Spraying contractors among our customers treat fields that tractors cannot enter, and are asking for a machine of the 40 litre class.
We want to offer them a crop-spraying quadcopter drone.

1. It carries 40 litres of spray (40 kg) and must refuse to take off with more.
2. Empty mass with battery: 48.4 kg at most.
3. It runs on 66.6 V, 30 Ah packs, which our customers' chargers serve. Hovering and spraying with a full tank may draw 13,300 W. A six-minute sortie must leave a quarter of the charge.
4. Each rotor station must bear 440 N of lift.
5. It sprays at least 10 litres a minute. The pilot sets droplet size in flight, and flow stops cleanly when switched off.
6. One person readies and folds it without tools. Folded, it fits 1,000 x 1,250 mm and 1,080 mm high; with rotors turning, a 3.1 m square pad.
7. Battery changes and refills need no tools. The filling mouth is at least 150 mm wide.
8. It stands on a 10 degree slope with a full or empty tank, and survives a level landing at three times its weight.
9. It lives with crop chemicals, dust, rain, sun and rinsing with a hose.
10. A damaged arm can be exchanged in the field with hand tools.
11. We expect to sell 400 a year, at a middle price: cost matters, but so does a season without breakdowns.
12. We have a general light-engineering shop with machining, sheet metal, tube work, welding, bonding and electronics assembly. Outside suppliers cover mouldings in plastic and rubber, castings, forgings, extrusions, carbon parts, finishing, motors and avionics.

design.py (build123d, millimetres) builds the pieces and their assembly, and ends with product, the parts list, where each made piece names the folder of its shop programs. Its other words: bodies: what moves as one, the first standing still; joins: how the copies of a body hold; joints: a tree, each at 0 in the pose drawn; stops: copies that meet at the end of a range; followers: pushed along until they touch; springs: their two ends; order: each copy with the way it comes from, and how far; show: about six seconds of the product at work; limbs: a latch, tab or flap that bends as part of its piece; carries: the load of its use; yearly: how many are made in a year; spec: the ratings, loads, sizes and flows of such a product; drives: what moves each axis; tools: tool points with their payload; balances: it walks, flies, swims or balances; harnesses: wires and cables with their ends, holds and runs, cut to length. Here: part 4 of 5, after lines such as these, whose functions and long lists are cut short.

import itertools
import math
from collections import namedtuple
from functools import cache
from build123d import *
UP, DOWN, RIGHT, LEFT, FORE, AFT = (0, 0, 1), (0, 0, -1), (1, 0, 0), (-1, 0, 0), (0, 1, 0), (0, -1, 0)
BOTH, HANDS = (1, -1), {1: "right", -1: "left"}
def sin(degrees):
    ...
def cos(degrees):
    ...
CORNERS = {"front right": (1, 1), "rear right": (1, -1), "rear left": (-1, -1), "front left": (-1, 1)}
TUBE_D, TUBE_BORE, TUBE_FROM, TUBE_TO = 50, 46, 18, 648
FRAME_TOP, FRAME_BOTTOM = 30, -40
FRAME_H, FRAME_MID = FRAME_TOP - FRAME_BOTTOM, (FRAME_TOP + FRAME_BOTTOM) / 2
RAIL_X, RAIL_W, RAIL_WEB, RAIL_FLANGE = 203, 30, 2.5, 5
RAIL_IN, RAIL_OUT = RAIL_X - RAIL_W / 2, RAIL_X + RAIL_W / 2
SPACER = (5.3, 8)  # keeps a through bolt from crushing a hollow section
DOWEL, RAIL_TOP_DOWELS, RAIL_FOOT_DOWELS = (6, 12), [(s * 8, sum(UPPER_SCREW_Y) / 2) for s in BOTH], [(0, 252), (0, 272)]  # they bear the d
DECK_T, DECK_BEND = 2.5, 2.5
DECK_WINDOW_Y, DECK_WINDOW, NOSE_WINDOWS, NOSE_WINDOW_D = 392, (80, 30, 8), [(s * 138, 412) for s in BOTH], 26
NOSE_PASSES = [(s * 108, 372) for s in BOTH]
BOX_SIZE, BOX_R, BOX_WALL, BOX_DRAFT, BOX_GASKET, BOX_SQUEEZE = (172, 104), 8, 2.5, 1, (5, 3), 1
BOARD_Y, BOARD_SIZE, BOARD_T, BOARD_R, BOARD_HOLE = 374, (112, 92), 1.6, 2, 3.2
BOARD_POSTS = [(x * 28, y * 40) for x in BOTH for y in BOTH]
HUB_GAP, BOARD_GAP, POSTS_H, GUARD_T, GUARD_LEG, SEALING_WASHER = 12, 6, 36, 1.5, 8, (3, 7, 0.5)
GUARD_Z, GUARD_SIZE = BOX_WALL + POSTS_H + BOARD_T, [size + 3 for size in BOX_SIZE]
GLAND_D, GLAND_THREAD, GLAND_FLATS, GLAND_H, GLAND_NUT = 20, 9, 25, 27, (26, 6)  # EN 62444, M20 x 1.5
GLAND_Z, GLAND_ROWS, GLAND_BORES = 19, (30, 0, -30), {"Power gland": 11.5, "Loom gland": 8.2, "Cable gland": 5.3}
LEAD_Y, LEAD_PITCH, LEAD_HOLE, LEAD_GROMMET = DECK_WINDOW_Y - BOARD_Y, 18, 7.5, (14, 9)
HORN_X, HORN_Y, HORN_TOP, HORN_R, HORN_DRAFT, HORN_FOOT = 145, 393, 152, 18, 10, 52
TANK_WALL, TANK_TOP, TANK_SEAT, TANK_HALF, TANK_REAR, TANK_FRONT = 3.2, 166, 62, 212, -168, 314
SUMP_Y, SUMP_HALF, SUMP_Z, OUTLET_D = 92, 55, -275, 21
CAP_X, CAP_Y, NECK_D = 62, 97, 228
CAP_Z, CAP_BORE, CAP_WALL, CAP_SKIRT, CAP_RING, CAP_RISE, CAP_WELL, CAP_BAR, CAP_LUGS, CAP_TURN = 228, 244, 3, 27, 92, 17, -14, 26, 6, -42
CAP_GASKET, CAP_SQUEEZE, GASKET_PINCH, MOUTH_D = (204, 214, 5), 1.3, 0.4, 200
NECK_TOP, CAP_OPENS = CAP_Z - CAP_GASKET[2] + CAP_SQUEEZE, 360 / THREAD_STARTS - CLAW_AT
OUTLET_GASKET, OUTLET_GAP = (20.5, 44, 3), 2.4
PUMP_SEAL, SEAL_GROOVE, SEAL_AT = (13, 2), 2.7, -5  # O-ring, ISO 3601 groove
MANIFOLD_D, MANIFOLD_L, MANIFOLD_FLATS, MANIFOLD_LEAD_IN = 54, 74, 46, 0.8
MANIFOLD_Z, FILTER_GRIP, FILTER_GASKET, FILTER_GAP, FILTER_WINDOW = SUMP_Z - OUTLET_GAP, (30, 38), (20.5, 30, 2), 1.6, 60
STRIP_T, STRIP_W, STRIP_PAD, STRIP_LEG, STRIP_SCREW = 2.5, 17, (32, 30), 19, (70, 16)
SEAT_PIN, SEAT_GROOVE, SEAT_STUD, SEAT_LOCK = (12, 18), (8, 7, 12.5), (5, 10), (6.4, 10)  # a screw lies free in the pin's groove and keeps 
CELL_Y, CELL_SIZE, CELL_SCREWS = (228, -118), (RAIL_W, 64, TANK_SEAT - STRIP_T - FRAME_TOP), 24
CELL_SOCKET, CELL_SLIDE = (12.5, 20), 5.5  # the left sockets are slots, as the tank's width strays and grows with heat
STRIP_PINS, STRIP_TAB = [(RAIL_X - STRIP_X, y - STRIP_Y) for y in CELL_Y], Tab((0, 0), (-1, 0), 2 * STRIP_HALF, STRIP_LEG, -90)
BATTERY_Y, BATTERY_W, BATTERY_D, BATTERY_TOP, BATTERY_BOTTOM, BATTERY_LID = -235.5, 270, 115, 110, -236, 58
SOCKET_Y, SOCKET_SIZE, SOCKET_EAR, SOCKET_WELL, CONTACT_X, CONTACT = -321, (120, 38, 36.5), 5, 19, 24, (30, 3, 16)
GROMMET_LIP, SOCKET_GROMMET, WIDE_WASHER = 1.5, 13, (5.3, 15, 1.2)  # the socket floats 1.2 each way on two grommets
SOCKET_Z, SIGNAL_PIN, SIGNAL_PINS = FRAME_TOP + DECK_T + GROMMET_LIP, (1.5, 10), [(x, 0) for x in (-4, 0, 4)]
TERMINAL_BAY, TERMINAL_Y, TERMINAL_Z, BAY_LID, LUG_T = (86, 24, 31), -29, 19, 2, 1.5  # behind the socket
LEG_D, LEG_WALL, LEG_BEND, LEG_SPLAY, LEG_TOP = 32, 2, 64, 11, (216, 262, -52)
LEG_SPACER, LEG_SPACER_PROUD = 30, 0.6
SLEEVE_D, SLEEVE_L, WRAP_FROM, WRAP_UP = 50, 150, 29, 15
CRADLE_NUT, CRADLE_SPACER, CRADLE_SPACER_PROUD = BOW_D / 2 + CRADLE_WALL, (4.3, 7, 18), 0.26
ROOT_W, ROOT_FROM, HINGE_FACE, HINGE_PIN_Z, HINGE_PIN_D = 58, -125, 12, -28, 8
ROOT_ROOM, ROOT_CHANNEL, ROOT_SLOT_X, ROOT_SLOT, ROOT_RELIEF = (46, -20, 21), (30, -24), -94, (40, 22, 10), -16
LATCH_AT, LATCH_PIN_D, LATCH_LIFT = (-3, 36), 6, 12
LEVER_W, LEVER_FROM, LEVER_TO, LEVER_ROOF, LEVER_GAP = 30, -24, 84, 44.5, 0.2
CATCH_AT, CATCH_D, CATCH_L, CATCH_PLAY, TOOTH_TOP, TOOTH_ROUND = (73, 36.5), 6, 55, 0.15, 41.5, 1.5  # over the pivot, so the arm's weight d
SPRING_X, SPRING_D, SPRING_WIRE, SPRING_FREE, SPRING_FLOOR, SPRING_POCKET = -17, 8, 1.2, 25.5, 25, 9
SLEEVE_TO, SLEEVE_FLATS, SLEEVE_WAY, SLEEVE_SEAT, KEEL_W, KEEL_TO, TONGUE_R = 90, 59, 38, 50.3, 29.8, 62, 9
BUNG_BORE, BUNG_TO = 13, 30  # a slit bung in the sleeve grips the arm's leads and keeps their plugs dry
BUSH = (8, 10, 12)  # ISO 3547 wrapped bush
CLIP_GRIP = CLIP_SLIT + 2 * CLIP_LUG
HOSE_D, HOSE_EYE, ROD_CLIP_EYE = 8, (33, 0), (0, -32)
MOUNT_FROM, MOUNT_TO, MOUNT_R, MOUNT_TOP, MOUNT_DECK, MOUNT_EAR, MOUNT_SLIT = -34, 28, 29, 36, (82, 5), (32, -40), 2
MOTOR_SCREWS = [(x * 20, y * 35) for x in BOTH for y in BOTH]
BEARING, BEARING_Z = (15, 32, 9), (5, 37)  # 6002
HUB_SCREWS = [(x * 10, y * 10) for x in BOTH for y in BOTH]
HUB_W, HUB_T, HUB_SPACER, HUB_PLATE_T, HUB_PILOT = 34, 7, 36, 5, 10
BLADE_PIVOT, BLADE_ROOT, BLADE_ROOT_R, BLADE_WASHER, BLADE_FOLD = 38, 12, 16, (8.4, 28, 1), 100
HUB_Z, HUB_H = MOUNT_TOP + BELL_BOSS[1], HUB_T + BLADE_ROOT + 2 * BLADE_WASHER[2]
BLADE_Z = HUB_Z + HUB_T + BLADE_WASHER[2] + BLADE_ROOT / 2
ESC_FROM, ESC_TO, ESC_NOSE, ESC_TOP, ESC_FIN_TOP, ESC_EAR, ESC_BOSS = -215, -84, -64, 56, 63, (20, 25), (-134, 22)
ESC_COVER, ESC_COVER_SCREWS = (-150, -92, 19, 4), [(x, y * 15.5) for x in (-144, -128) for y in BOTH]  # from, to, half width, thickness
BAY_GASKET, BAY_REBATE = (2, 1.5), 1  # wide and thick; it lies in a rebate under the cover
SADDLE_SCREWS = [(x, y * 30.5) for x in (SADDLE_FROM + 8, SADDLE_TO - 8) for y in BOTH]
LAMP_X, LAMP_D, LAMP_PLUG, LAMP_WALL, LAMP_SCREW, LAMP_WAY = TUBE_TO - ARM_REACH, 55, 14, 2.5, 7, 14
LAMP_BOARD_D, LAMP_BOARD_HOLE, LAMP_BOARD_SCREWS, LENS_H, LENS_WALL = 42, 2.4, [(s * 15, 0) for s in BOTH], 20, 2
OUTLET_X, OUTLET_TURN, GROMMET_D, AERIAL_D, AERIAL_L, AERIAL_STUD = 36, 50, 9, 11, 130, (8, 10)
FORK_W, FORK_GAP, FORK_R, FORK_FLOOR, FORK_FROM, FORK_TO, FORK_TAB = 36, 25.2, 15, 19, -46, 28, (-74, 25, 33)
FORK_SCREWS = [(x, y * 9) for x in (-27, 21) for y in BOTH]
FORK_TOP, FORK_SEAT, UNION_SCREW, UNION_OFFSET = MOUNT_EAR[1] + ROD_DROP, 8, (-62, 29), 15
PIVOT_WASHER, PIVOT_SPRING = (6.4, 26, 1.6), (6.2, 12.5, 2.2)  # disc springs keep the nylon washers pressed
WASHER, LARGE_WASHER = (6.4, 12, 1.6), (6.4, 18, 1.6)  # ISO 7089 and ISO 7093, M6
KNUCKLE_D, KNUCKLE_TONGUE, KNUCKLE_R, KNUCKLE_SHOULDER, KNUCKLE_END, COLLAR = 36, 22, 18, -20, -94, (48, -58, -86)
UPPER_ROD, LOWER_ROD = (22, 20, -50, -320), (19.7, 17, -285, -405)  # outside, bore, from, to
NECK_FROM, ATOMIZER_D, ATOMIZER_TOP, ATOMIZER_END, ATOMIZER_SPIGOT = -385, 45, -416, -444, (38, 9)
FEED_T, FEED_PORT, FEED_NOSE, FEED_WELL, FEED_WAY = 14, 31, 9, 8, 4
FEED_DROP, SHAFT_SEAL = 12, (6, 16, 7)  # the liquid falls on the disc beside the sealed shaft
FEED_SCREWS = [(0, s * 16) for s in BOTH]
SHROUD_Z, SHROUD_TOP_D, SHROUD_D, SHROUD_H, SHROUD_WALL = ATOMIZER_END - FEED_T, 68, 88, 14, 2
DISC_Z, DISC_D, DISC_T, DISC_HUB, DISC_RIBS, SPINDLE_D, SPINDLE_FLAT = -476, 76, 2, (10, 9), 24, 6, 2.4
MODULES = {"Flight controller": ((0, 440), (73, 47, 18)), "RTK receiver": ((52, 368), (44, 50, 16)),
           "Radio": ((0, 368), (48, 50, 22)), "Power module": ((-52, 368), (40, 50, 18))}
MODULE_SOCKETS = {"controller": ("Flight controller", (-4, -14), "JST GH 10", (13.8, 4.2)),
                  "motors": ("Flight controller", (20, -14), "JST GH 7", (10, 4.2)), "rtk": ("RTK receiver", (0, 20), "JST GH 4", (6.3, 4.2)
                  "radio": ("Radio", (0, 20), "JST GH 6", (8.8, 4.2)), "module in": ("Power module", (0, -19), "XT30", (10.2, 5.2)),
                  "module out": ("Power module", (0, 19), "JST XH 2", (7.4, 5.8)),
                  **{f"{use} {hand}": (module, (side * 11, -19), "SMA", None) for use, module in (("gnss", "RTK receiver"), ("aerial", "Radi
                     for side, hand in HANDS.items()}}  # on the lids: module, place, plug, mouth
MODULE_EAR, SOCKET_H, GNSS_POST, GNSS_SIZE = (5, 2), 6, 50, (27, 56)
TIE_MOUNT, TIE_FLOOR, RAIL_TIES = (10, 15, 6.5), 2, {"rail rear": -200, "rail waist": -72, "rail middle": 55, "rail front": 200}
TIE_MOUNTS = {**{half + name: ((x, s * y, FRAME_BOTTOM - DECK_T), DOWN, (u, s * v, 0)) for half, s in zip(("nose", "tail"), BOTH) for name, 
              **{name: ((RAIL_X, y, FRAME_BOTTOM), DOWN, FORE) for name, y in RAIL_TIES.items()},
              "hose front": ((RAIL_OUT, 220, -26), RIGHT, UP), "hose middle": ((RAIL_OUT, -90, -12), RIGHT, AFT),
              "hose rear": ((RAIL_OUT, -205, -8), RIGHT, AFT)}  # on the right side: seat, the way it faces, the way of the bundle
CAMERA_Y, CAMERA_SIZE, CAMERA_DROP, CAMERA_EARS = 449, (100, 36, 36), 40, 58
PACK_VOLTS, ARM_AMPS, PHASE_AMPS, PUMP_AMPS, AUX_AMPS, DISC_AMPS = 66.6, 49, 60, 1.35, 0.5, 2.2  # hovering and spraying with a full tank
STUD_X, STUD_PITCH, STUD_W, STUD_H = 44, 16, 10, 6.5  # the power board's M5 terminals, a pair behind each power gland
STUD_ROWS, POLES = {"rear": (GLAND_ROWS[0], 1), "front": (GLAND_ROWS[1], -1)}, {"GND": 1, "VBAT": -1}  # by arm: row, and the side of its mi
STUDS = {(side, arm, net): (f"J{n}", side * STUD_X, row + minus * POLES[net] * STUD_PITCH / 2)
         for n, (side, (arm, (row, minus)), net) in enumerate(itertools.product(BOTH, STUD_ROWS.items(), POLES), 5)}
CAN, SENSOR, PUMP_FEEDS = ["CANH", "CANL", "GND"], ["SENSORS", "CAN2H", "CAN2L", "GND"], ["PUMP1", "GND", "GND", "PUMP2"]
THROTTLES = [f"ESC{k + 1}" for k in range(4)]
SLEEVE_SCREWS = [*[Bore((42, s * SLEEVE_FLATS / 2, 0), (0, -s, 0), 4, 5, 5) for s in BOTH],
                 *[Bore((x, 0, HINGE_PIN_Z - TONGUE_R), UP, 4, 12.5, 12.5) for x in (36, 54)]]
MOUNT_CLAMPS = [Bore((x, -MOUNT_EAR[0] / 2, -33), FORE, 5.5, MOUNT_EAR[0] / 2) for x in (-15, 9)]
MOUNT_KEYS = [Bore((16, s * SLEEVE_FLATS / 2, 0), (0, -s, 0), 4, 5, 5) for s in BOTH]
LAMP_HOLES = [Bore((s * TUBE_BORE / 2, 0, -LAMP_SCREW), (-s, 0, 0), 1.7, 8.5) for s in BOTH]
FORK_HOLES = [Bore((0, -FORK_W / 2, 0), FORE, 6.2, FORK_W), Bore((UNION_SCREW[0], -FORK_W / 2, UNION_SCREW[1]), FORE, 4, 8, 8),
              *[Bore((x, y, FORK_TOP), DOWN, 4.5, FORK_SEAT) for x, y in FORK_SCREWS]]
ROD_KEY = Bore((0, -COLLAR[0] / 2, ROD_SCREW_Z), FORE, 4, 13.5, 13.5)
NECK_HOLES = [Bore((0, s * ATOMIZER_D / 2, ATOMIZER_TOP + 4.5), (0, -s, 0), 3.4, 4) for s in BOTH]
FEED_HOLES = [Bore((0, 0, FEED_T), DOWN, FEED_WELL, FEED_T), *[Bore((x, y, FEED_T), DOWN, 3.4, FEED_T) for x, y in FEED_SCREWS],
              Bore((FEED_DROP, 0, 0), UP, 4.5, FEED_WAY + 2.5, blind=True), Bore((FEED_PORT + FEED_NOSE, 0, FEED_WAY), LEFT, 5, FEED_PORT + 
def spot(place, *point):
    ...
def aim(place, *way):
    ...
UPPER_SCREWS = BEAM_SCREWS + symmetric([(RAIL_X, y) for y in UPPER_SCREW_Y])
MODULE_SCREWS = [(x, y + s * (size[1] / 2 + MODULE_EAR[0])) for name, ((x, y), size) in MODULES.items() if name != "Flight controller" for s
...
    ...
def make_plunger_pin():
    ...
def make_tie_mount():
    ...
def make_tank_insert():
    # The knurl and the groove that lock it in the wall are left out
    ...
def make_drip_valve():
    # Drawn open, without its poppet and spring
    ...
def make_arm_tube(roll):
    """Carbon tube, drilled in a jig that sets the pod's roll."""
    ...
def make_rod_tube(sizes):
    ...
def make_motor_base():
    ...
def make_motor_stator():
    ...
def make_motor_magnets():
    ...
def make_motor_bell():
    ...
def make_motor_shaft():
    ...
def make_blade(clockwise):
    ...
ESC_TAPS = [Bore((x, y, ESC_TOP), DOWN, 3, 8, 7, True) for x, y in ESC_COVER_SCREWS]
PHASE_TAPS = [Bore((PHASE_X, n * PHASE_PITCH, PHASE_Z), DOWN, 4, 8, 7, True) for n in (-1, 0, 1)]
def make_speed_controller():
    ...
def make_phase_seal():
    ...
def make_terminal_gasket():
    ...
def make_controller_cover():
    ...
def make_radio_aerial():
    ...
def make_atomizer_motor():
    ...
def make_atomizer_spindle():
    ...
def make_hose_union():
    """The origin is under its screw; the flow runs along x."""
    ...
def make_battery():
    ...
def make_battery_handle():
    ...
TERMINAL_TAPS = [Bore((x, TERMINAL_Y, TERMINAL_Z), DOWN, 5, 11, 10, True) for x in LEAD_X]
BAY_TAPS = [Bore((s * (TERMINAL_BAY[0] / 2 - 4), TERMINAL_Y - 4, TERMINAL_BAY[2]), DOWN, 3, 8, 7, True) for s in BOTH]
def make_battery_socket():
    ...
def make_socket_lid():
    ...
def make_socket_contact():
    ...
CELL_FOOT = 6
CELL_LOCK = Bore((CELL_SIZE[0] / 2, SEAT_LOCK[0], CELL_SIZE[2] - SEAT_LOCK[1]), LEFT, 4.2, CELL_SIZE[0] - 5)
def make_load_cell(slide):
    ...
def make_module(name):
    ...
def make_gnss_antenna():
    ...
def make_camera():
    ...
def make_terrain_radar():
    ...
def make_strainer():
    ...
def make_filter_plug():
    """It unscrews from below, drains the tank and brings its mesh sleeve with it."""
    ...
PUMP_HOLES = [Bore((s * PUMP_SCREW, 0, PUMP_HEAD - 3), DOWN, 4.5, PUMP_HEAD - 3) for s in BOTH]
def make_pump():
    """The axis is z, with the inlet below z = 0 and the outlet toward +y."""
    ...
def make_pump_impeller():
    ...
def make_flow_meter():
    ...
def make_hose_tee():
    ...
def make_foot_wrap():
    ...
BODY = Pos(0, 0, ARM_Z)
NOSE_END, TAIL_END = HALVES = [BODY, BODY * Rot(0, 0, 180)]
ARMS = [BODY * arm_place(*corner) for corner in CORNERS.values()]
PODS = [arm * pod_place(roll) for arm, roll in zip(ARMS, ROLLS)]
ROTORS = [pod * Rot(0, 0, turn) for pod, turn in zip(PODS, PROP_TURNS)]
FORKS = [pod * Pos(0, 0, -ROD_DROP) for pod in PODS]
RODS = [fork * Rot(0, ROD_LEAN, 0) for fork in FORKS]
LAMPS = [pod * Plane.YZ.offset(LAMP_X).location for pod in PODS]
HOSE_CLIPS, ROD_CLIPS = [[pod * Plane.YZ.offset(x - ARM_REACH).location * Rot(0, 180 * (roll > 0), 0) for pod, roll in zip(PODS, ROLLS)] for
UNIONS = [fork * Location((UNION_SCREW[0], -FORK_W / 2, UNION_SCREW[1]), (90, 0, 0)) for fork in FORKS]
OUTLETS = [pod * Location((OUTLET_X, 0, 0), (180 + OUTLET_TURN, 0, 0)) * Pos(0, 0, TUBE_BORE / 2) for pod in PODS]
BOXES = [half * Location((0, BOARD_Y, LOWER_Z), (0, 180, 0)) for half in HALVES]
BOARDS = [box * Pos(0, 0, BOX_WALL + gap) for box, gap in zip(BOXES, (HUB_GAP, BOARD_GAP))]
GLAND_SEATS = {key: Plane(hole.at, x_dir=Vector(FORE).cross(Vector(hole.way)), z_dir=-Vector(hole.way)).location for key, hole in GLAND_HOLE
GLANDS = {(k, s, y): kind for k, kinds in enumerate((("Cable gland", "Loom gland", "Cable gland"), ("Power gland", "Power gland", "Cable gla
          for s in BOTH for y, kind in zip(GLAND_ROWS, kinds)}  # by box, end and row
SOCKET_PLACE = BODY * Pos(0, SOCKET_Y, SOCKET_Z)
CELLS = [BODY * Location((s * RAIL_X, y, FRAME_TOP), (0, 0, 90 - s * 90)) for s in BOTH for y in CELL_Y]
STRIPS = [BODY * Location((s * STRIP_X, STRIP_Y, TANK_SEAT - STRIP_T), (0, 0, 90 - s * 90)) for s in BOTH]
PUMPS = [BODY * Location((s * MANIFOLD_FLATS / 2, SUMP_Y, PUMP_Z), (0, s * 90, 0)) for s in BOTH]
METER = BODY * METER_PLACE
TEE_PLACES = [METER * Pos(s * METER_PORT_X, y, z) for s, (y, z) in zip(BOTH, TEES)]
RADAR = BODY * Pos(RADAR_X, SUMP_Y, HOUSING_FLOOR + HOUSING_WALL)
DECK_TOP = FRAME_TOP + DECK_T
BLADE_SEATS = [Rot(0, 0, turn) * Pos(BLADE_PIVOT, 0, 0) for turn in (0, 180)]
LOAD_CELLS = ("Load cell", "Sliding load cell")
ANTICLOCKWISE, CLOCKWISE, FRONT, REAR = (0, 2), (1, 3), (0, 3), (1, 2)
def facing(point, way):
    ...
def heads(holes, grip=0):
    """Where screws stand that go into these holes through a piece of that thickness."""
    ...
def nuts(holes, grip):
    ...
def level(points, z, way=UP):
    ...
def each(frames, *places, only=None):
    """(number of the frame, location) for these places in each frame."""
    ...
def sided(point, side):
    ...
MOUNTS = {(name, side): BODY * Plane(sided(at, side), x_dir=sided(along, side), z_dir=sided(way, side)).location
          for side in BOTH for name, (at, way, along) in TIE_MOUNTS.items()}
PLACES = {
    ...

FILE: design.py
    "Sealing washer": each(BOXES, *level(BOARD_POSTS, GUARD_Z + GUARD_T)),
    "Guard screw": each(BOXES, *level(BOARD_POSTS, GUARD_Z + GUARD_T + SEALING_WASHER[2])),
    "Battery socket": each(SOCKET_PLACE),
    "Socket contact": each(SOCKET_PLACE, *[Pos(s * CONTACT_X, 0, SOCKET_SIZE[2] - SOCKET_WELL) for s in BOTH]),
    "Signal pin": each(SOCKET_PLACE, *level(SIGNAL_PINS, SOCKET_SIZE[2] - SOCKET_WELL)),
    "Terminal screw": each(SOCKET_PLACE, *heads(TERMINAL_TAPS, LUG_T)),
    "Socket lid": each(SOCKET_PLACE, Pos(0, 0, TERMINAL_BAY[2])),
    "Socket lid screw": each(SOCKET_PLACE, *heads(BAY_TAPS, BAY_LID)),
    "Socket grommet": each(TAIL_END, *level(UPPER_SCREWS[:2], SOCKET_Z)),
    "Socket spacer": each(TAIL_END, *level(UPPER_SCREWS[:2], DECK_TOP)),
    "Socket washer": each(TAIL_END, *level(UPPER_SCREWS[:2], SOCKET_Z + SOCKET_EAR + GROMMET_LIP)),
    "Socket screw": each(TAIL_END, *level(UPPER_SCREWS[:2], SOCKET_Z + SOCKET_EAR + GROMMET_LIP + WIDE_WASHER[2])),
    "Battery": each(BODY, Pos(0, BATTERY_Y)),
    "Battery handle": each(BODY, Pos(0, BATTERY_Y)),
    "Load cell": each(CELLS, only=(0, 1)),
    "Sliding load cell": each(CELLS, only=(2, 3)),
    "Tank lock screw": each(CELLS, *heads([CELL_LOCK])),
    "Load cell screw": each(CELLS, *level([(0, s * CELL_SCREWS) for s in BOTH], CELL_FOOT)),
    **{name: each(BODY, Pos(*middle, DECK_TOP)) for name, (middle, size) in MODULES.items()},
    "Module screw": each(BODY, *level(MODULE_SCREWS, DECK_TOP + MODULE_EAR[1]), *level([(s * CAMERA_EARS, CAMERA_Y) for s in BOTH], LOWER_Z - MODULE_EAR[1], DOWN)),
    "Antenna post": each(BODY, *level([(s * HORN_X, HORN_Y) for s in BOTH], DECK_TOP)),
    "GNSS antenna": each(BODY, *level([(s * HORN_X, HORN_Y) for s in BOTH], DECK_TOP + GNSS_POST)),
    "Deck grommet": [(k, half * place) for k, (holes, z) in enumerate(((NOSE_WINDOWS, LOWER_Z), (NOSE_PASSES, FRAME_TOP)))
                     for half, count in zip(HALVES, (2, 1)) for place in level(holes[:count], z)],
    "Tie mount": each(list(MOUNTS.values())),
    "Tie mount screw": each(list(MOUNTS.values()), Pos(0, 0, TIE_FLOOR)),
    "Camera": each(BODY, Pos(0, CAMERA_Y, LOWER_Z)),
    "Nose cover": each(NOSE_END),
    "Tail cover": each(TAIL_END),
    "Cover screw": each(NOSE_END, *heads(cover_holes(True))) + each(TAIL_END, *heads(cover_holes(False))),
    "Tank": each(BODY),
    "Cap": each(BODY, Location((CAP_X, CAP_Y, CAP_Z), (0, 0, CAP_TURN))),
    "Cap liner": each(BODY, Location((CAP_X, CAP_Y, CAP_Z), (0, 0, CAP_TURN))),
    "Cap gasket": each(BODY, Pos(CAP_X, CAP_Y, NECK_TOP - CAP_SQUEEZE)),
    "Cap vent": each(BODY, Pos(CAP_X, CAP_Y, CAP_Z + CAP_RISE - 2 - CAP_WALL)),
    "Tank insert": each(BODY, *heads(HOUSING_INSERTS + STRIP_INSERTS)),
    "Seat strip": each(STRIPS),
    "Seat stud": each(STRIPS, *level(STRIP_PINS, STRIP_T, DOWN)),
    "Seat pin": each(STRIPS, *level(STRIP_PINS, 0)),
    "Strip screw": each(STRIPS, *heads(STRIP_HOLES)),
    "Strainer": each(BODY, Pos(0, SUMP_Y, SUMP_Z + TANK_WALL)),
    "Outlet gasket": each(BODY, Pos(0, SUMP_Y, MANIFOLD_Z)),
    "Outlet manifold": each(BODY, Pos(0, SUMP_Y, MANIFOLD_Z)),
    "Filter plug": each(BODY, Pos(0, SUMP_Y, MANIFOLD_Z - MANIFOLD_L - FILTER_GAP)),
    "Filter gasket": each(BODY, Pos(0, SUMP_Y, MANIFOLD_Z - MANIFOLD_L - FILTER_GAP)),
    "Pump": each(PUMPS),
    "Pump impeller": each(PUMPS),
    "Pump seal": each(PUMPS, Pos(0, 0, SEAL_AT)),
    "Pump screw": each(PUMPS, *heads(PUMP_HOLES)),
    "Pump housing": each(BODY),
    "Housing screw": each(BODY, *heads(HOUSING_HOLES[:4])),
    "Meter screw": each(BODY, *heads(HOUSING_HOLES[4:6])),
    "Radar screw": each(BODY, *heads(HOUSING_HOLES[6:8])),
    "Flow meter": each(METER),
    "Hose tee": each(TEE_PLACES),
    "Terrain radar": each(RADAR),
    "Arm root": each(ARMS),
    "Hinge sleeve": each(ARMS),
    "Arm bung": each(ARMS, Rot(0, 90, 0)),
    "Hinge bush": each(ARMS, *[facing((0, s * KEEL_W / 2, HINGE_PIN_Z), (0, -s, 0)) for s in BOTH]),
    "Hinge pin": each(ARMS, facing((0, -ROOT_W / 2, HINGE_PIN_Z), AFT)),
    "Latch lever": each(ARMS),
    "Latch pin": each(ARMS, facing((LATCH_AT[0], -LEVER_W / 2, LATCH_AT[1]), AFT)),
    "Pin washer": each(ARMS, facing((0, ROOT_W / 2 + 0.2, HINGE_PIN_Z), FORE)),
    "Pin screw": each(ARMS, facing((0, ROOT_W / 2 + 1.2, HINGE_PIN_Z), FORE)),
    "Latch pin washer": each(ARMS, facing((LATCH_AT[0], LEVER_W / 2 + 0.2, LATCH_AT[1]), FORE)),
    "Latch pin screw": each(ARMS, facing((LATCH_AT[0], LEVER_W / 2 + 1, LATCH_AT[1]), FORE)),
    "Catch pin": each(ARMS, facing((CATCH_AT[0], -CATCH_L / 2, CATCH_AT[1]), FORE)),
    "Latch spring": each(ARMS, Pos(SPRING_X, 0, SPRING_FLOOR)),
    "Clockwise arm tube": each(ARMS, only=CLOCKWISE),
    "Anticlockwise arm tube": each(ARMS, only=ANTICLOCKWISE),
    "Tube key screw": each(ARMS, *heads(SLEEVE_SCREWS[:2])) + each(PODS, *heads(MOUNT_KEYS)),
    "Keel screw": each(ARMS, *heads(SLEEVE_SCREWS[2:])),
    "Hose clip": each(HOSE_CLIPS),
    "Rod clip": each(ROD_CLIPS),
    "Clip screw": each(HOSE_CLIPS, *heads(clip_holes(-1))) + each(ROD_CLIPS, *heads(clip_holes(1))),
    "Clip nut": each(HOSE_CLIPS, *nuts(clip_holes(-1), CLIP_GRIP)) + each(ROD_CLIPS, *nuts(clip_holes(1), CLIP_GRIP)),
    "Motor mount": each(PODS),
    "Mount clamp screw": each(PODS, *heads(MOUNT_CLAMPS)),
    "Motor base": each(PODS, Pos(0, 0, MOUNT_TOP)),
    "Motor stator": each(PODS, Pos(0, 0, MOUNT_TOP)),
    "Motor bearing outer ring": each(PODS, *[Pos(0, 0, MOUNT_TOP + z) for z in BEARING_Z]),
    "Motor bearing inner ring": each(ROTORS, *[Pos(0, 0, MOUNT_TOP + z) for z in BEARING_Z]),
    "Motor shaft": each(ROTORS, Pos(0, 0, MOUNT_TOP)),
    "Motor magnets": each(ROTORS, Pos(0, 0, MOUNT_TOP)),
    "Motor bell": each(ROTORS, Pos(0, 0, MOUNT_TOP)),
    "Motor screw": each(PODS, *level(MOTOR_SCREWS, MOUNT_TOP - MOUNT_DECK[1], DOWN)),
    "Propeller hub": each(ROTORS, Pos(0, 0, HUB_Z)),
    "Hub plate": each(ROTORS, Pos(0, 0, HUB_Z + HUB_H)),
    "Hub screw": each(ROTORS, *level(HUB_SCREWS, HUB_Z + HUB_H + HUB_PLATE_T)),
    "Clockwise blade": each(ROTORS, *[seat * Pos(0, 0, BLADE_Z) for seat in BLADE_SEATS], only=CLOCKWISE),
    "Anticlockwise blade": each(ROTORS, *[seat * Pos(0, 0, BLADE_Z) for seat in BLADE_SEATS], only=ANTICLOCKWISE),
    "Blade washer": each(ROTORS, *[seat * Pos(0, 0, z) for z in (HUB_Z + HUB_T, BLADE_Z + BLADE_ROOT / 2) for seat in BLADE_SEATS]),
    "Blade bolt": each(ROTORS, *[seat * Pos(0, 0, HUB_Z + HUB_H + HUB_PLATE_T) for seat in BLADE_SEATS]),
    "Blade nut washer": each(ROTORS, *[seat * facing((0, 0, HUB_Z), DOWN) for seat in BLADE_SEATS]),
    "Blade nut": each(ROTORS, *[seat * facing((0, 0, HUB_Z - WASHER[2]), DOWN) for seat in BLADE_SEATS]),
    "Speed controller": each(PODS),
    "Phase seal": each(PODS),
    "Phase screw": each(PODS, *heads(PHASE_TAPS, LUG_T)),
    "Terminal gasket": each(PODS, Pos(0, 0, ESC_TOP - BAY_REBATE)),
    "Controller cover": each(PODS, Pos(0, 0, ESC_TOP)),
    "Controller cover screw": each(PODS, *heads(ESC_TAPS, ESC_COVER[3] / 2)),
    "Controller saddle": each(PODS),
    "Saddle screw": each(PODS, *level(SADDLE_SCREWS, ESC_EAR[1])),
    "Lamp housing": each(LAMPS),
    "Lamp screw": each(LAMPS, *heads(LAMP_HOLES, (TUBE_D - TUBE_BORE) / 2)),
    "Red lamp board": each(LAMPS, Pos(0, 0, LAMP_WALL), only=FRONT),
    "Green lamp board": each(LAMPS, Pos(0, 0, LAMP_WALL), only=REAR),
    "Lamp board screw": each(LAMPS, *level(LAMP_BOARD_SCREWS, LAMP_WALL + BOARD_T)),
    "Red lens": each(LAMPS, Pos(0, 0, 1.5), only=FRONT),
    "Green lens": each(LAMPS, Pos(0, 0, 1.5), only=REAR),
    "Tube grommet": each(OUTLETS),
    "Radio aerial": each(PODS, facing((OUTLET_X, 0, -TUBE_D / 2), DOWN), only=ANTICLOCKWISE),
    "Aerial nut": each(PODS, Pos(OUTLET_X, 0, -math.sqrt(TUBE_BORE ** 2 - THIN_NUTS[AERIAL_STUD[0]] ** 2) / 2), only=ANTICLOCKWISE),
    "Rod fork": each(FORKS),
    "Fork screw": each(FORKS, *level(FORK_SCREWS, FORK_TOP - FORK_SEAT, DOWN)),
    "Hose union": each(UNIONS),
    "Union screw": each(UNIONS, Pos(0, 0, 3)),
    "Pivot bolt": each(FORKS, *heads(FORK_HOLES[:1], LARGE_WASHER[2])),
    "Pivot seat washer": each(FORKS, *heads(FORK_HOLES[:1]), *nuts(FORK_HOLES[:1], FORK_W)),
    "Pivot spring": each(FORKS, *nuts(FORK_HOLES[:1], FORK_W + LARGE_WASHER[2])),
    "Pivot nut": each(FORKS, *nuts(FORK_HOLES[:1], FORK_W + LARGE_WASHER[2] + PIVOT_SPRING[2])),
    "Pivot washer": each(FORKS, *[facing((0, s * KNUCKLE_TONGUE / 2, 0), (0, s, 0)) for s in BOTH]),
    "Rod knuckle": each(RODS),
    "Upper rod tube": each(RODS),
    "Lower rod tube": each(RODS),
    "Rod key screw": each(RODS, *heads([ROD_KEY])),
    "Atomizer neck": each(RODS),
    "Neck screw": each(RODS, *heads(NECK_HOLES)),
    "Atomizer motor": each(RODS),
    "Atomizer spindle": each(RODS),
    "Feed collar": each(RODS, Pos(0, 0, SHROUD_Z)),
    "Shaft seal": each(RODS, Pos(0, 0, ATOMIZER_END - SHAFT_SEAL[2])),

    "Feed plug": each(RODS, Pos(0, 0, SHROUD_Z) * heads(FEED_HOLES[-1:])[0]),
    "Drip valve": each(RODS, Location((FEED_PORT, 0, ATOMIZER_END), (0, 0, 30))),
    "Shroud": each(RODS, Pos(0, 0, SHROUD_Z)),
    "Shroud screw": each(RODS, *level(FEED_SCREWS, SHROUD_Z - SHROUD_WALL, DOWN)),
    "Spray disc": each(RODS, Pos(0, 0, DISC_Z)),
    "Disc screw": each(RODS, facing((0, 0, DISC_Z), DOWN)),
}

FASTENERS = {
    "ISO4762 M3x12": ["Saddle screw"], "ISO4762 M4x8": ["Guide front screw", "Guide rear screw"], "ISO4762 M4x12": ["Motor screw"],
    "ISO4762 M4x16": ["Fork screw"], "ISO4762 M4x30": ["Cradle bolt"], "ISO4762 M4x35": ["Hub screw", "Pump screw"], "ISO4762 M5x12": ["Load cell screw"],
    "ISO4762 M5x20": ["Socket screw"], "ISO4762 M5x30": ["Mount clamp screw"], "ISO4762 M5x45": ["Divider screw"], "ISO4762 M5x50": ["Bracket bolt"],
    "ISO4762 M6x50": ["Pivot bolt"], "ISO7380 M3x6": ["Guard screw", "Latch pin screw", "Tie mount screw"],
    "ISO7380 M3x8": ["Module screw", "Radar screw", "Neck screw", "Disc screw", "Socket lid screw", "Controller cover screw"],
    "ISO7380 M3x16": ["Clip screw"], "ISO7380 M3x20": ["Shroud screw"], "ISO7380 M4x6": ["Tube key screw"],
    "ISO7380 M4x8": ["Cover screw", "Meter screw", "Pin screw", "Phase screw"], "ISO7380 M4x10": ["Union screw"], "ISO7380 M4x14": ["Keel screw", "Rod key screw"],
    "ISO7380 M4x30": ["Tank lock screw"], "ISO7380 M5x8": ["Lower deck screw", "Upper deck screw"], "ISO7380 M5x10": ["Upper root screw", "Terminal screw"],
    "ISO7380 M5x12": ["Lower root screw", "Housing screw", "Strip screw"], "ISO7380 M5x40": ["Skid bolt", "Bow screw"],
    "ISO4026 M5x5": ["Feed plug"],  # set in thread sealant
    "ISO10511 M3": ["Clip nut"], "ISO10511 M4": ["Cradle nut"], "ISO7040 M5": ["Bracket nut", "Skid nut"], "ISO7040 M6": ["Pivot nut", "Blade nut"],
    "ISO4035 M8": ["Aerial nut"], "ISO4035 M10x1": ["Plunger nut"], "TAPPING 2.2x6.5": ["Lamp board screw"], "TAPPING 2.2x9.5": ["Lamp screw"],
}
STANDARD = {name: standard for standard, names in FASTENERS.items() for name in names}


def placed(name, piece=None):
    piece = piece or make_fastener(STANDARD[name])
    return [place * piece for _, place in PLACES[name]]


if __name__ == "__main__":
    assembly = Compound(children=[
        *placed("Right rail", make_right_rail()),  # Right rail
        *placed("Left rail", make_left_rail()),  # Left rail
        *placed("Rail spacer", make_ring(*SPACER, RAIL_W - RAIL_WEB)),  # Rail spacer
        *placed("End beam", make_end_beam()),  # End beam
        *placed("Divider", make_divider()),  # Divider
        *placed("Divider screw"),  # Divider screw
        *placed("Battery guide", make_battery_guide()),  # Battery guide
        *placed("Guide rear screw"),  # Guide rear screw
        *placed("Guide front screw"),  # Guide front screw
        *placed("Plunger body", make_plunger_body()),  # Plunger body
        *placed("Plunger pin", make_plunger_pin()),  # Plunger pin
        *placed("Plunger nut"),  # Plunger nut
        *placed("Lower deck", make_lower_deck()),  # Lower deck
        *placed("Nose deck", make_nose_deck()),  # Nose deck
        *placed("Tail deck", make_tail_deck()),  # Tail deck
        *placed("Small clinch nut", make_clinch_nut(3)),  # Small clinch nut
        *placed("Large clinch nut", make_clinch_nut(4)),  # Large clinch nut
        *placed("Deck post", make_post(5, FRAME_H, 0)),  # Deck post
        *placed("Lower deck screw"),  # Lower deck screw
        *placed("Upper deck screw"),  # Upper deck screw
        *placed("Lower root screw"),  # Lower root screw
        *placed("Upper root screw"),  # Upper root screw
        *placed("Lower dowel", make_grooved_pin(*DOWEL)),  # Lower dowel
        *placed("Upper dowel", make_grooved_pin(*DOWEL)),  # Upper dowel
        *placed("Slot trim", make_edge_trim(ROOT_SLOT, DECK_T)),  # Slot trim
        *placed("Root trim", make_edge_trim(ROOT_SLOT, ROOT_ROOM[1] - ROOT_CHANNEL[1])),  # Root trim
        *placed("Window trim", make_edge_trim(DECK_WINDOW, DECK_T)),  # Window trim
        *placed("Leg bracket", make_leg_bracket()),  # Leg bracket
        *placed("Bracket bolt"),  # Bracket bolt
        *placed("Bracket washer", make_ring(*WIDE_WASHER)),  # Bracket washer
        *placed("Bracket nut"),  # Bracket nut
        *placed("Skid", make_skid()),  # Skid
        *placed("Skid bolt"),  # Skid bolt
        *placed("Skid nut"),  # Skid nut
        *placed("Cross bow", make_cross_bow()),  # Cross bow
        *placed("Bow plug", make_bow_plug()),  # Bow plug
        *placed("Leg spacer", make_ring(*SPACER, LEG_SPACER)),  # Leg spacer
        *placed("Bow screw"),  # Bow screw
        *placed("Arm cradle", make_arm_cradle()),  # Arm cradle
        *placed("Cradle spacer", make_ring(*CRADLE_SPACER)),  # Cradle spacer
        *placed("Cradle bolt"),  # Cradle bolt
        *placed("Cradle nut"),  # Cradle nut
        *placed("Foot wrap", make_foot_wrap()),  # Foot wrap
        *placed("Skid wrap", make_ring(LEG_D, SLEEVE_D, SLEEVE_L)),  # Skid wrap
        *placed("Hub board", make_hub_board()),  # Hub board
        *placed("Power board", make_power_board()),  # Power board
        *placed("Board box", make_board_box()),  # Board box
        *placed("Power gland", make_gland("Power gland")),  # Power gland
        *placed("Loom gland", make_gland("Loom gland")),  # Loom gland
        *placed("Cable gland", make_gland("Cable gland")),  # Cable gland
        *placed("Gland nut", make_gland_nut()),  # Gland nut
        *placed("Blind grommet", make_grommet(LEAD_GROMMET[0], 0, BOX_WALL, 1)),  # Blind grommet
        *placed("Lead grommet", make_grommet(*LEAD_GROMMET, BOX_WALL, 1)),  # Lead grommet
        *placed("Hub post", make_post(3, HUB_GAP, 8)),  # Hub post
        *placed("Board post", make_post(3, BOARD_GAP, 8)),  # Board post
        *placed("Hub guard post", make_post(3, POSTS_H - HUB_GAP, 6)),  # Hub guard post
        *placed("Guard post", make_post(3, POSTS_H - BOARD_GAP, 6)),  # Guard post
        *placed("Box gasket", make_box_gasket()),  # Box gasket
        *placed("Board guard", make_board_guard()),  # Board guard
        *placed("Sealing washer", make_ring(*SEALING_WASHER)),  # Sealing washer
        *placed("Guard screw"),  # Guard screw
        *placed("Battery socket", make_battery_socket()),  # Battery socket
        *placed("Socket contact", make_socket_contact()),  # Socket contact
        *placed("Signal pin", make_plain_pin(*SIGNAL_PIN)),  # Signal pin
        *placed("Terminal screw"),  # Terminal screw
        *placed("Socket lid", make_socket_lid()),  # Socket lid
        *placed("Socket lid screw"),  # Socket lid screw
        *placed("Socket grommet", make_grommet(SOCKET_GROMMET, SPACER[1], SOCKET_EAR, 1.2)),  # Socket grommet
        *placed("Socket spacer", make_ring(*SPACER, SOCKET_EAR + 2 * GROMMET_LIP)),  # Socket spacer
        *placed("Socket washer", make_ring(*WIDE_WASHER)),  # Socket washer
        *placed("Socket screw"),  # Socket screw
        *placed("Battery", make_battery()),  # Battery
        *placed("Battery handle", make_battery_handle()),  # Battery handle
        *placed("Load cell", make_load_cell(0)),  # Load cell
        *placed("Sliding load cell", make_load_cell(CELL_SLIDE)),  # Sliding load cell
        *placed("Tank lock screw"),  # Tank lock screw
        *placed("Load cell screw"),  # Load cell screw
        *placed("Flight controller", make_module("Flight controller")),  # Flight controller
        *placed("RTK receiver", make_module("RTK receiver")),  # RTK receiver
        *placed("Radio", make_module("Radio")),  # Radio
        *placed("Power module", make_module("Power module")),  # Power module
        *placed("Module screw"),  # Module screw
        *placed("Antenna post", make_post(4, GNSS_POST, 6)),  # Antenna post
        *placed("GNSS antenna", make_gnss_antenna()),  # GNSS antenna
        *placed("Deck grommet", make_grommet(NOSE_WINDOW_D, 20, DECK_T)),  # Deck grommet
        *placed("Tie mount", make_tie_mount()),  # Tie mount
        *placed("Tie mount screw"),  # Tie mount screw
        *placed("Camera", make_camera()),  # Camera
        *placed("Nose cover", make_nose_cover()),  # Nose cover
        *placed("Tail cover", make_tail_cover()),  # Tail cover
        *placed("Cover screw"),  # Cover screw
        *placed("Tank", make_tank()),  # Tank
        *placed("Cap", make_cap()),  # Cap
        *placed("Cap liner", make_cap_liner()),  # Cap liner
        *placed("Cap gasket", make_ring(*CAP_GASKET)),  # Cap gasket
        *placed("Cap vent", make_cap_vent()),  # Cap vent
        *placed("Tank insert", make_tank_insert()),  # Tank insert
        *placed("Seat strip", make_seat_strip()),  # Seat strip
        *placed("Seat stud", make_plain_pin(*SEAT_STUD)),  # Seat stud
        *placed("Seat pin", make_seat_pin()),  # Seat pin
        *placed("Strip screw"),  # Strip screw
        *placed("Strainer", make_strainer()),  # Strainer
        *placed("Outlet gasket", make_ring(*OUTLET_GASKET)),  # Outlet gasket
        *placed("Outlet manifold", make_outlet_manifold()),  # Outlet manifold
        *placed("Filter plug", make_filter_plug()),  # Filter plug
        *placed("Filter gasket", make_ring(*FILTER_GASKET)),  # Filter gasket
        *placed("Pump", make_pump()),  # Pump
        *placed("Pump impeller", make_pump_impeller()),  # Pump impeller
        *placed("Pump seal", make_pump_seal()),  # Pump seal
        *placed("Pump screw"),  # Pump screw
        *placed("Pump housing", make_pump_housing()),  # Pump housing
        *placed("Housing screw"),  # Housing screw
        *placed("Meter screw"),  # Meter screw
        *placed("Radar screw"),  # Radar screw
        *placed("Flow meter", make_flow_meter()),  # Flow meter
        *placed("Hose tee", make_hose_tee()),  # Hose tee
        *placed("Terrain radar", make_terrain_radar()),  # Terrain radar
        *placed("Arm root", make_arm_root()),  # Arm root
        *placed("Hinge sleeve", make_hinge_sleeve()),  # Hinge sleeve
        *placed("Arm bung", make_arm_bung()),  # Arm bung
        *placed("Hinge bush", make_ring(*BUSH)),  # Hinge bush
        *placed("Hinge pin", make_hinge_pin()),  # Hinge pin
        *placed("Latch lever", make_latch_lever()),  # Latch lever
        *placed("Latch pin", make_latch_pin()),  # Latch pin
        *placed("Pin washer", make_ring(4.3, 12, 1)),  # Pin washer
        *placed("Pin screw"),  # Pin screw
        *placed("Latch pin washer", make_ring(3.2, 9, 0.8)),  # Latch pin washer
        *placed("Latch pin screw"),  # Latch pin screw
        *placed("Catch pin", make_grooved_pin(CATCH_D, CATCH_L)),  # Catch pin
        *placed("Latch spring", make_latch_spring()),  # Latch spring
        *placed("Clockwise arm tube", make_arm_tube(-1)),  # Clockwise arm tube
        *placed("Anticlockwise arm tube", make_arm_tube(1)),  # Anticlockwise arm tube
        *placed("Tube key screw"),  # Tube key screw
        *placed("Keel screw"),  # Keel screw
        *placed("Hose clip", make_hose_clip()),  # Hose clip
        *placed("Rod clip", make_rod_clip()),  # Rod clip
        *placed("Clip screw"),  # Clip screw
        *placed("Clip nut"),  # Clip nut
        *placed("Motor mount", make_motor_mount()),  # Motor mount
        *placed("Mount clamp screw"),  # Mount clamp screw
        *placed("Motor base", make_motor_base()),  # Motor base
        *placed("Motor stator", make_motor_stator()),  # Motor stator
        *placed("Motor bearing outer ring", make_ring(20.5, *BEARING[1:])),  # Motor bearing outer ring
        *placed("Motor bearing inner ring", make_ring(BEARING[0], 20.4, BEARING[2])),  # Motor bearing inner ring
        *placed("Motor shaft", make_motor_shaft()),  # Motor shaft
        *placed("Motor magnets", make_motor_magnets()),  # Motor magnets
        *placed("Motor bell", make_motor_bell()),  # Motor bell
        *placed("Motor screw"),  # Motor screw
        *placed("Propeller hub", make_propeller_hub()),  # Propeller hub
        *placed("Hub plate", make_hub_plate()),  # Hub plate
        *placed("Hub screw"),  # Hub screw
        *placed("Clockwise blade", make_blade(True)),  # Clockwise blade
        *placed("Anticlockwise blade", make_blade(False)),  # Anticlockwise blade
        *placed("Blade washer", make_ring(*BLADE_WASHER)),  # Blade washer
        *placed("Blade bolt", make_blade_bolt()),  # Blade bolt
        *placed("Blade nut washer", make_ring(*WASHER)),  # Blade nut washer
        *placed("Blade nut"),  # Blade nut
        *placed("Speed controller", make_speed_controller()),  # Speed controller
        *placed("Phase seal", make_phase_seal()),  # Phase seal
        *placed("Phase screw"),  # Phase screw
        *placed("Terminal gasket", make_terminal_gasket()),  # Terminal gasket
        *placed("Controller cover", make_controller_cover()),  # Controller cover
        *placed("Controller cover screw"),  # Controller cover screw
        *placed("Controller saddle", make_controller_saddle()),  # Controller saddle
        *placed("Saddle screw"),  # Saddle screw
        *placed("Lamp housing", make_lamp_housing()),  # Lamp housing
        *placed("Lamp screw"),  # Lamp screw
        *placed("Red lamp board", make_lamp_board()),  # Red lamp board
        *placed("Green lamp board", make_lamp_board()),  # Green lamp board
        *placed("Lamp board screw"),  # Lamp board screw
        *placed("Red lens", make_lens()),  # Red lens
        *placed("Green lens", make_lens()),  # Green lens
        *placed("Tube grommet", make_grommet(GROMMET_D, 5, 2)),  # Tube grommet
        *placed("Radio aerial", make_radio_aerial()),  # Radio aerial
        *placed("Aerial nut"),  # Aerial nut
        *placed("Rod fork", make_rod_fork()),  # Rod fork
        *placed("Fork screw"),  # Fork screw
        *placed("Hose union", make_hose_union()),  # Hose union
        *placed("Union screw"),  # Union screw
        *placed("Pivot bolt"),  # Pivot bolt
        *placed("Pivot seat washer", make_ring(*LARGE_WASHER)),  # Pivot seat washer
        *placed("Pivot spring", make_pivot_spring()),  # Pivot spring
        *placed("Pivot nut"),  # Pivot nut
        *placed("Pivot washer", make_ring(*PIVOT_WASHER)),  # Pivot washer
        *placed("Rod knuckle", make_rod_knuckle()),  # Rod knuckle
        *placed("Upper rod tube", make_rod_tube(UPPER_ROD)),  # Upper rod tube
        *placed("Lower rod tube", make_rod_tube(LOWER_ROD)),  # Lower rod tube
        *placed("Rod key screw"),  # Rod key screw
        *placed("Atomizer neck", make_atomizer_neck()),  # Atomizer neck
        *placed("Neck screw"),  # Neck screw
        *placed("Atomizer motor", make_atomizer_motor()),  # Atomizer motor
        *placed("Atomizer spindle", make_atomizer_spindle()),  # Atomizer spindle
        *placed("Feed collar", make_feed_collar()),  # Feed collar
        *placed("Shaft seal", make_shaft_seal()),  # Shaft seal
        *placed("Feed plug"),  # Feed plug
        *placed("Drip valve", make_drip_valve()),  # Drip valve
        *placed("Shroud", make_shroud()),  # Shroud
        *placed("Shroud screw"),  # Shroud screw
        *placed("Spray disc", make_spray_disc()),  # Spray disc
        *placed("Disc screw"),  # Disc screw
    ])


def of(kinds, k=None):
    """The names of the copies of one or more kinds; with k, only those on that arm, pump or bow."""
    return [f"{kind}-{n + 1}" for kind in ([kinds] if isinstance(kinds, str) else kinds) for n, (frame, _) in enumerate(PLACES[kind]) if k in (None, frame)]


def one(kinds, k):
    return of(kinds, k)[0]


# ======== Wiring and hoses
# 66.6 V, 200 A with a full tank: battery, with its BMS, fuse and switch > socket > bolted lugs > power board > bolted lugs, 10 mm2 leads
# and a pair of AS150 plugs (150 A) to each speed controller. An arm takes 49 A, and 100 to 115 A for seconds at full throttle.
# Each speed controller (60 A, 150 A peak) drives its sensorless motor, and feeds its atomizer (66.6 V, 2.2 A, PWM) and its lamp (12 V, 60 mA).
# 66.6 V, a fuse of 2.5 A each: power board > both pumps, whose drivers take PWM from the hub board.
# 66.6 V, fuse 2 A: power board > power module > 12 V, 1.9 A > hub board, which fuses it for flight controller, radio and RTK receiver (1.5 A),
# for the camera (1 A), and for load cells, flow meter and radar (0.5 A).
# Each speed controller takes its throttle on a PWM line of its own. The first CAN bus brings back their data and the battery's;
# the second serves load cells, flow meter, radar and hub board. Both are stars at 250 kbit/s, with 60 ohms at the hub board.
# The load cells bar take-off with more than 40 kg in the tank.
# There are no brakes, encoders or stop button: the handset stops the motors, and the battery's switch cuts every rail.
COLOURS = {"CANH": "white", "CANL": "blue", "CAN2H": "white", "CAN2L": "blue", "GND": "black", "VIDEO+": "orange", "VIDEO-": "grey", "LAMPS": "violet",
           "PWM": "yellow", "PWM1": "yellow", "PWM2": "green", **dict.fromkeys(THROTTLES, "yellow")}
RAIL_AMPS = {"+12V": 1.9, "AUX": AUX_AMPS, "CAMERA": 0.7, "SENSORS": 0.25, "PUMP1": PUMP_AMPS, "PUMP2": PUMP_AMPS, "VBAT": DISC_AMPS}
TRUNK_D, ARM_LEAD_D, ROD_TIES = 15, 13, (-182, -308)
PAYLOAD_PLUG, PUMP_PLUG, PAYLOAD_WAY = (100, 298, -140), (120, 298, -140), Vector(0, sin(35), cos(35))
ARM_PLUGS = {"power": ("bullet", (85, 0, -9)), "signal": ("M8 4", (100, -7, 9)), "aerial": ("SMA", (85, 9, 9))}  # they draw out with the bung
CELL_PLUGS = [(RAIL_IN + 2, RAIL_TIES["rail middle"] + s * 72, FRAME_BOTTOM - 7) for s in BOTH]
LAMP_LEAD_PLUG = (-8, 6, 0)  # in the tube; it draws out with the lamp
DISC_PLUG, DISC_PLUG_WAY = (26, 41, -24), Vector(6, 0.5, 8).normalized()


def end(copy, by, frame, at, out, row=None, **more):
    return {"on": copy, "by": by, "at": spot(frame, *at), "out": aim(frame, *out), **({"row": aim(frame, *row)} if row else {}), **more}


def module_end(socket):
    module, (x, y), plug, _ = MODULE_SOCKETS[socket]
    return end(f"{module}-1", plug, PLACES[module][0][1], (x, y, MODULES[module][1][2] + SOCKET_H), UP, RIGHT, **({"keyed": "labels"} if plug == "SMA" else {}))


def inline(by, mates, frame, at, out, **more):
    return {"by": by, "mates": mates, "at": spot(frame, *at), "out": aim(frame, *out), **more}


def tie(name, side, d):
    mount = MOUNTS[name, side]
    return {"tie": of("Tie mount")[list(MOUNTS).index((name, side))], "at": spot(mount, 0, 0, TIE_MOUNT[2] + d / 2), "along": aim(mount, *RIGHT)}


def gland_hold(k, side, row):
    """The gland of the nose's box (0) or the tail's (1)."""
    key = (k, side if k else -side, row)
    seat, alike = BOXES[k] * GLAND_SEATS[key[1:]], [other for other, kind in GLANDS.items() if kind == GLANDS[key]]
    return {"by": of(GLANDS[key])[alike.index(key)], "at": spot(seat, 0, 0, GLAND_H - 7), "along": aim(seat, *UP)}


def arm_plug(k, use, mates, out, **more):
    by, at = ARM_PLUGS[use]
    pair = {"row": aim(ARMS[k], *FORE), "pitch": 13, "amps": 150, "mm2": 10} if use == "power" else {}  # AS150
    return inline(by, mates, ARMS[k], at, out, body=f"{list(CORNERS)[k]} arm", **pair, **more)


def stud_end(side, arm, net):
    return end("Power board-1", "ring M5", BOARDS[1], (*STUDS[side, arm, net][1:], BOARD_T + STUD_H), (side, 0, 0), UP, fitted_in_place=True)


def arm_feed(pins, stop):
    return [wire(net, pin, f"{stop}.{n}", "10 mm2 silicone", ARM_AMPS) for n, (net, pin) in enumerate(zip(POLES, pins), 1)]


def lay(frame, *points, side=1):
    return [spot(frame, *sided(point, side)) for point in points]


def cable(kind, d, start, stop, nets, first=1, amps=None):
    """A cable whose cores lie in order on the pins of both ends; at its start they begin at pin first."""
    load = amps or max(RAIL_AMPS.get(net, 0.02) for net in nets)
    return {"kind": kind, "d": d, "from": start, "to": stop,
            "cores": [[net, str(first + n), str(1 + n), COLOURS.get(net, "red"), 0.02 if net in COLOURS and net != "GND" else load] for n, net in enumerate(nets)]}


def coax(start, stop):
    return {"kind": "coax RG178", "d": 1.8, "from": start, "to": stop}


def hose(name, start, stop, run, holds=None, d=HOSE_D, after="@tank"):
    return {"name": name, "after": after, "ends": {"inlet": start, "outlet": stop}, "holds": holds or {}, "runs": [["inlet", *run, "outlet"]],
            "cables": [{"kind": "clear PU hose", "d": d, "from": "inlet", "to": "outlet"}]}


def trunk(side):
    """One side's loom: from the power board along the rail to the hub board, with a slack loop up to the plugs in each arm."""
    hand, arms = HANDS[side], dict(zip(("front", "rear"), (0, 1) if side > 0 else (3, 2)))
    aerial, via = "front" if side > 0 else "rear", lambda *points: lay(BODY, *points, side=side)
    into_arm = lambda arm: lay(ARMS[arms[arm]], (-100, 0, -70), (-94, 0, -28), (-55, 0, 3), (0, 0, 0))
    to_deck = lambda s: via(*[(x, s * y, z) for x, y, z in ((132, 380, -72), (*NOSE_WINDOWS[0], -48), (*NOSE_WINDOWS[0], -32), (*NOSE_PASSES[0], 22), (*NOSE_PASSES[0], 38))])
    ends = {"aux terminals": {"board": "Power board-1", "ref": "J13" if side > 0 else "J14"}, "bus": hub_end("J3" if side > 0 else "J4"),
            "aux": inline("M12 4", "Tank loom.power", BODY, PUMP_PLUG, PAYLOAD_WAY) if side > 0 else module_end("module in"),
            "radio": module_end(f"aerial {hand}"), "aerial": arm_plug(arms[aerial], "aerial", f"{aerial.title()} {hand} aerial lead.plug", LEFT)}
    holds = {**{name: tie(name, side, ARM_LEAD_D if "loop" in name else TRUNK_D) for name in TIE_MOUNTS if "hose" not in name},
             "aux gland": gland_hold(1, side, GLAND_ROWS[2]), "bus gland": gland_hold(0, side, GLAND_ROWS[1])}
    braided = [*[[f"{half} loop", 335, *via((200, s * 390, -85), (196, s * 362, -118)), *into_arm(arm), f"{arm} bung"] for half, arm, s in zip(("nose", "tail"), arms, BOTH)],
               ["tail", 155, *via((178, -266, -62)), "rail rear", 129, "rail waist", 128, "rail middle", 146, "rail front", 155, *via((178, 266, -62)), "nose", 90, *via((134, 372, -58)), "nose loop"]]
    bare = [["rear gland", 60, "tail loop"], ["front gland", 63, "tail"], ["aux terminals", 47, "aux gland", 47, "tail"], ["tail loop", 90, *via((128, -376, -78)), "tail"],
            ["nose", 63, "bus gland", 48, "bus"], ["nose", *([195, *via((128, 362, -84))] if side > 0 else [310, *to_deck(1), *via((85, 360, 88))]), "aux"],
            ["nose", 355, *to_deck(1), *via((85, 360, 88)), "radio"]]
    wires, cables = [], [coax("aerial", "radio"), cable("4x0.14 screened twisted cable", 3.4, "bus", "rear cell", SENSOR, 9, 0.04),
                         cable("4x0.14 screened twisted cable", 3.4, "rear cell", "front cell", SENSOR, amps=0.02),
                         cable("4x0.34 cable", 5.2, "aux terminals", "aux", PUMP_FEEDS) if side > 0 else cable("2x0.5 cable", 5, "aux terminals", "aux", ["GND", "AUX"])]
    for (arm, k), first, plug, way in zip(arms.items(), (1, 5), CELL_PLUGS, (AFT, FORE)):
        ends.update({f"{arm} {net}": stud_end(side, arm, net) for net in POLES})
        ends[f"{arm} cell"] = inline("M8 4", f"{arm.title()} {hand} cell lead.plug", BODY, sided(plug, side), way)
        ends.update({f"{arm} {use}": arm_plug(k, use, f"{arm.title()} {hand} arm leads.{use}", LEFT) for use in ("power", "signal")})
        holds[f"{arm} gland"] = gland_hold(1, side, STUD_ROWS[arm][0])
        holds[f"{arm} bung"] = {"by": one("Arm bung", k), "at": spot(ARMS[k], BUNG_TO - 7, 0, 0), "along": aim(ARMS[k], *RIGHT)}
        bare += [*[[f"{arm} {net}", 54, f"{arm} gland"] for net in POLES], [f"{arm} bung", 51, f"{arm} power"], [f"{arm} bung", 51, f"{arm} signal"], [f"{arm} cell", 46, "rail middle"]]
        wires += arm_feed([f"{arm} {net}.1" for net in POLES], f"{arm} power")
        cables.append(cable("4x0.14 screened twisted cable", 3.4, "bus", f"{arm} signal", [THROTTLES[k], *CAN], first))
    bare.append([f"{aerial} bung", 55, "aerial"])
    if side < 0:
        ends["battery"] = end("Battery socket-1", "M8 3", SOCKET_PLACE, (-TERMINAL_BAY[0] / 2, TERMINAL_Y - 6, TERMINAL_Z + 4), LEFT)
        bare.append(["tail", 250, *to_deck(-1), "battery"])
        cables.append(cable("3x0.14 screened twisted cable", 3.2, "bus", "battery", CAN, 13))
    return {"name": f"{hand.title()} trunk", "after": "@rod 4", "ends": ends, "holds": holds, "runs": [*[{"via": run, "cover": "braid"} for run in braided], *bare],
            "wires": wires, "cables": cables}


def arm_harnesses(k):
    """The leads of one corner that plug into the trunk: the speed controller's, the load cell's and the aerial's."""
    (corner, (side, way)), arm, pod = list(CORNERS.items())[k], ARMS[k], PODS[k]
    name, loom, (half, hand), n = corner.capitalize(), f"{HANDS[side].title()} trunk", corner.split(), int(way < 0)
    slack, fitted = lay(arm, *[(x, 13 * cos(3 * x), 13 * sin(3 * x)) for x in range(210, 420, 30)]), {"after": "@rod 4"}
    harnesses = [
        {"name": f"{name} arm leads", "after": one("Speed controller", k),
         "ends": {"controller": end(one("Speed controller", k), "lead", pod, (ESC_BOSS[0] - ESC_BOSS[1] / 2, 0, 5), LEFT),
                  **{use: arm_plug(k, use, f"{loom}.{half} {use}", RIGHT, **fitted) for use in ("power", "signal")}},
         "holds": {"fork": {"at": spot(arm, 170, 0, 0), "along": aim(arm, *RIGHT), "body": f"{corner} arm"}},
         "runs": [["power", 74, "fork"], ["signal", 44, "fork"], ["fork", 340, *slack, "controller"]],
         "wires": arm_feed(("power.1", "power.2"), "controller"), "cables": [cable("4x0.14 screened twisted cable", 3.4, "controller", "signal", [THROTTLES[k], *CAN], 3)]},
        {"name": f"{name} cell lead", "after": "@rod 4", "runs": [["cell", 125, *lay(BODY, (RAIL_IN - 3, CELL_PLUGS[n][1] + way * 52, FRAME_MID), side=side), "plug"]],
         "ends": {"cell": end(of(LOAD_CELLS)[1 - side + n], "lead", BODY, (side * (RAIL_IN + 5), CELL_Y[n] - way * CELL_SIZE[1] / 2, FRAME_TOP + 12), (0, -way, 0)),
                  "plug": inline("M8 4", f"{loom}.{half} cell", BODY, sided(CELL_PLUGS[n], side), (0, way, 0))},
         "cables": [cable("4x0.14 screened twisted cable", 3.4, "plug", "cell", SENSOR, amps=0.02)]}]
    for aerial in of("Radio aerial", k):
        harnesses.append({"name": f"{name} aerial lead", "after": aerial, "runs": [["plug", 600, *slack[::2], *lay(pod, (ESC_BOSS[0], 0, -17)), "aerial"]], "cables": [coax("aerial", "plug")],
                          "ends": {"plug": arm_plug(k, "aerial", f"{loom}.aerial", RIGHT, **fitted),
                                   "aerial": end(aerial, "lead", pod, (OUTLET_X - AERIAL_STUD[0] / 2, 0, AERIAL_STUD[1] - 1.2 - TUBE_D / 2), LEFT)}})
    return harnesses
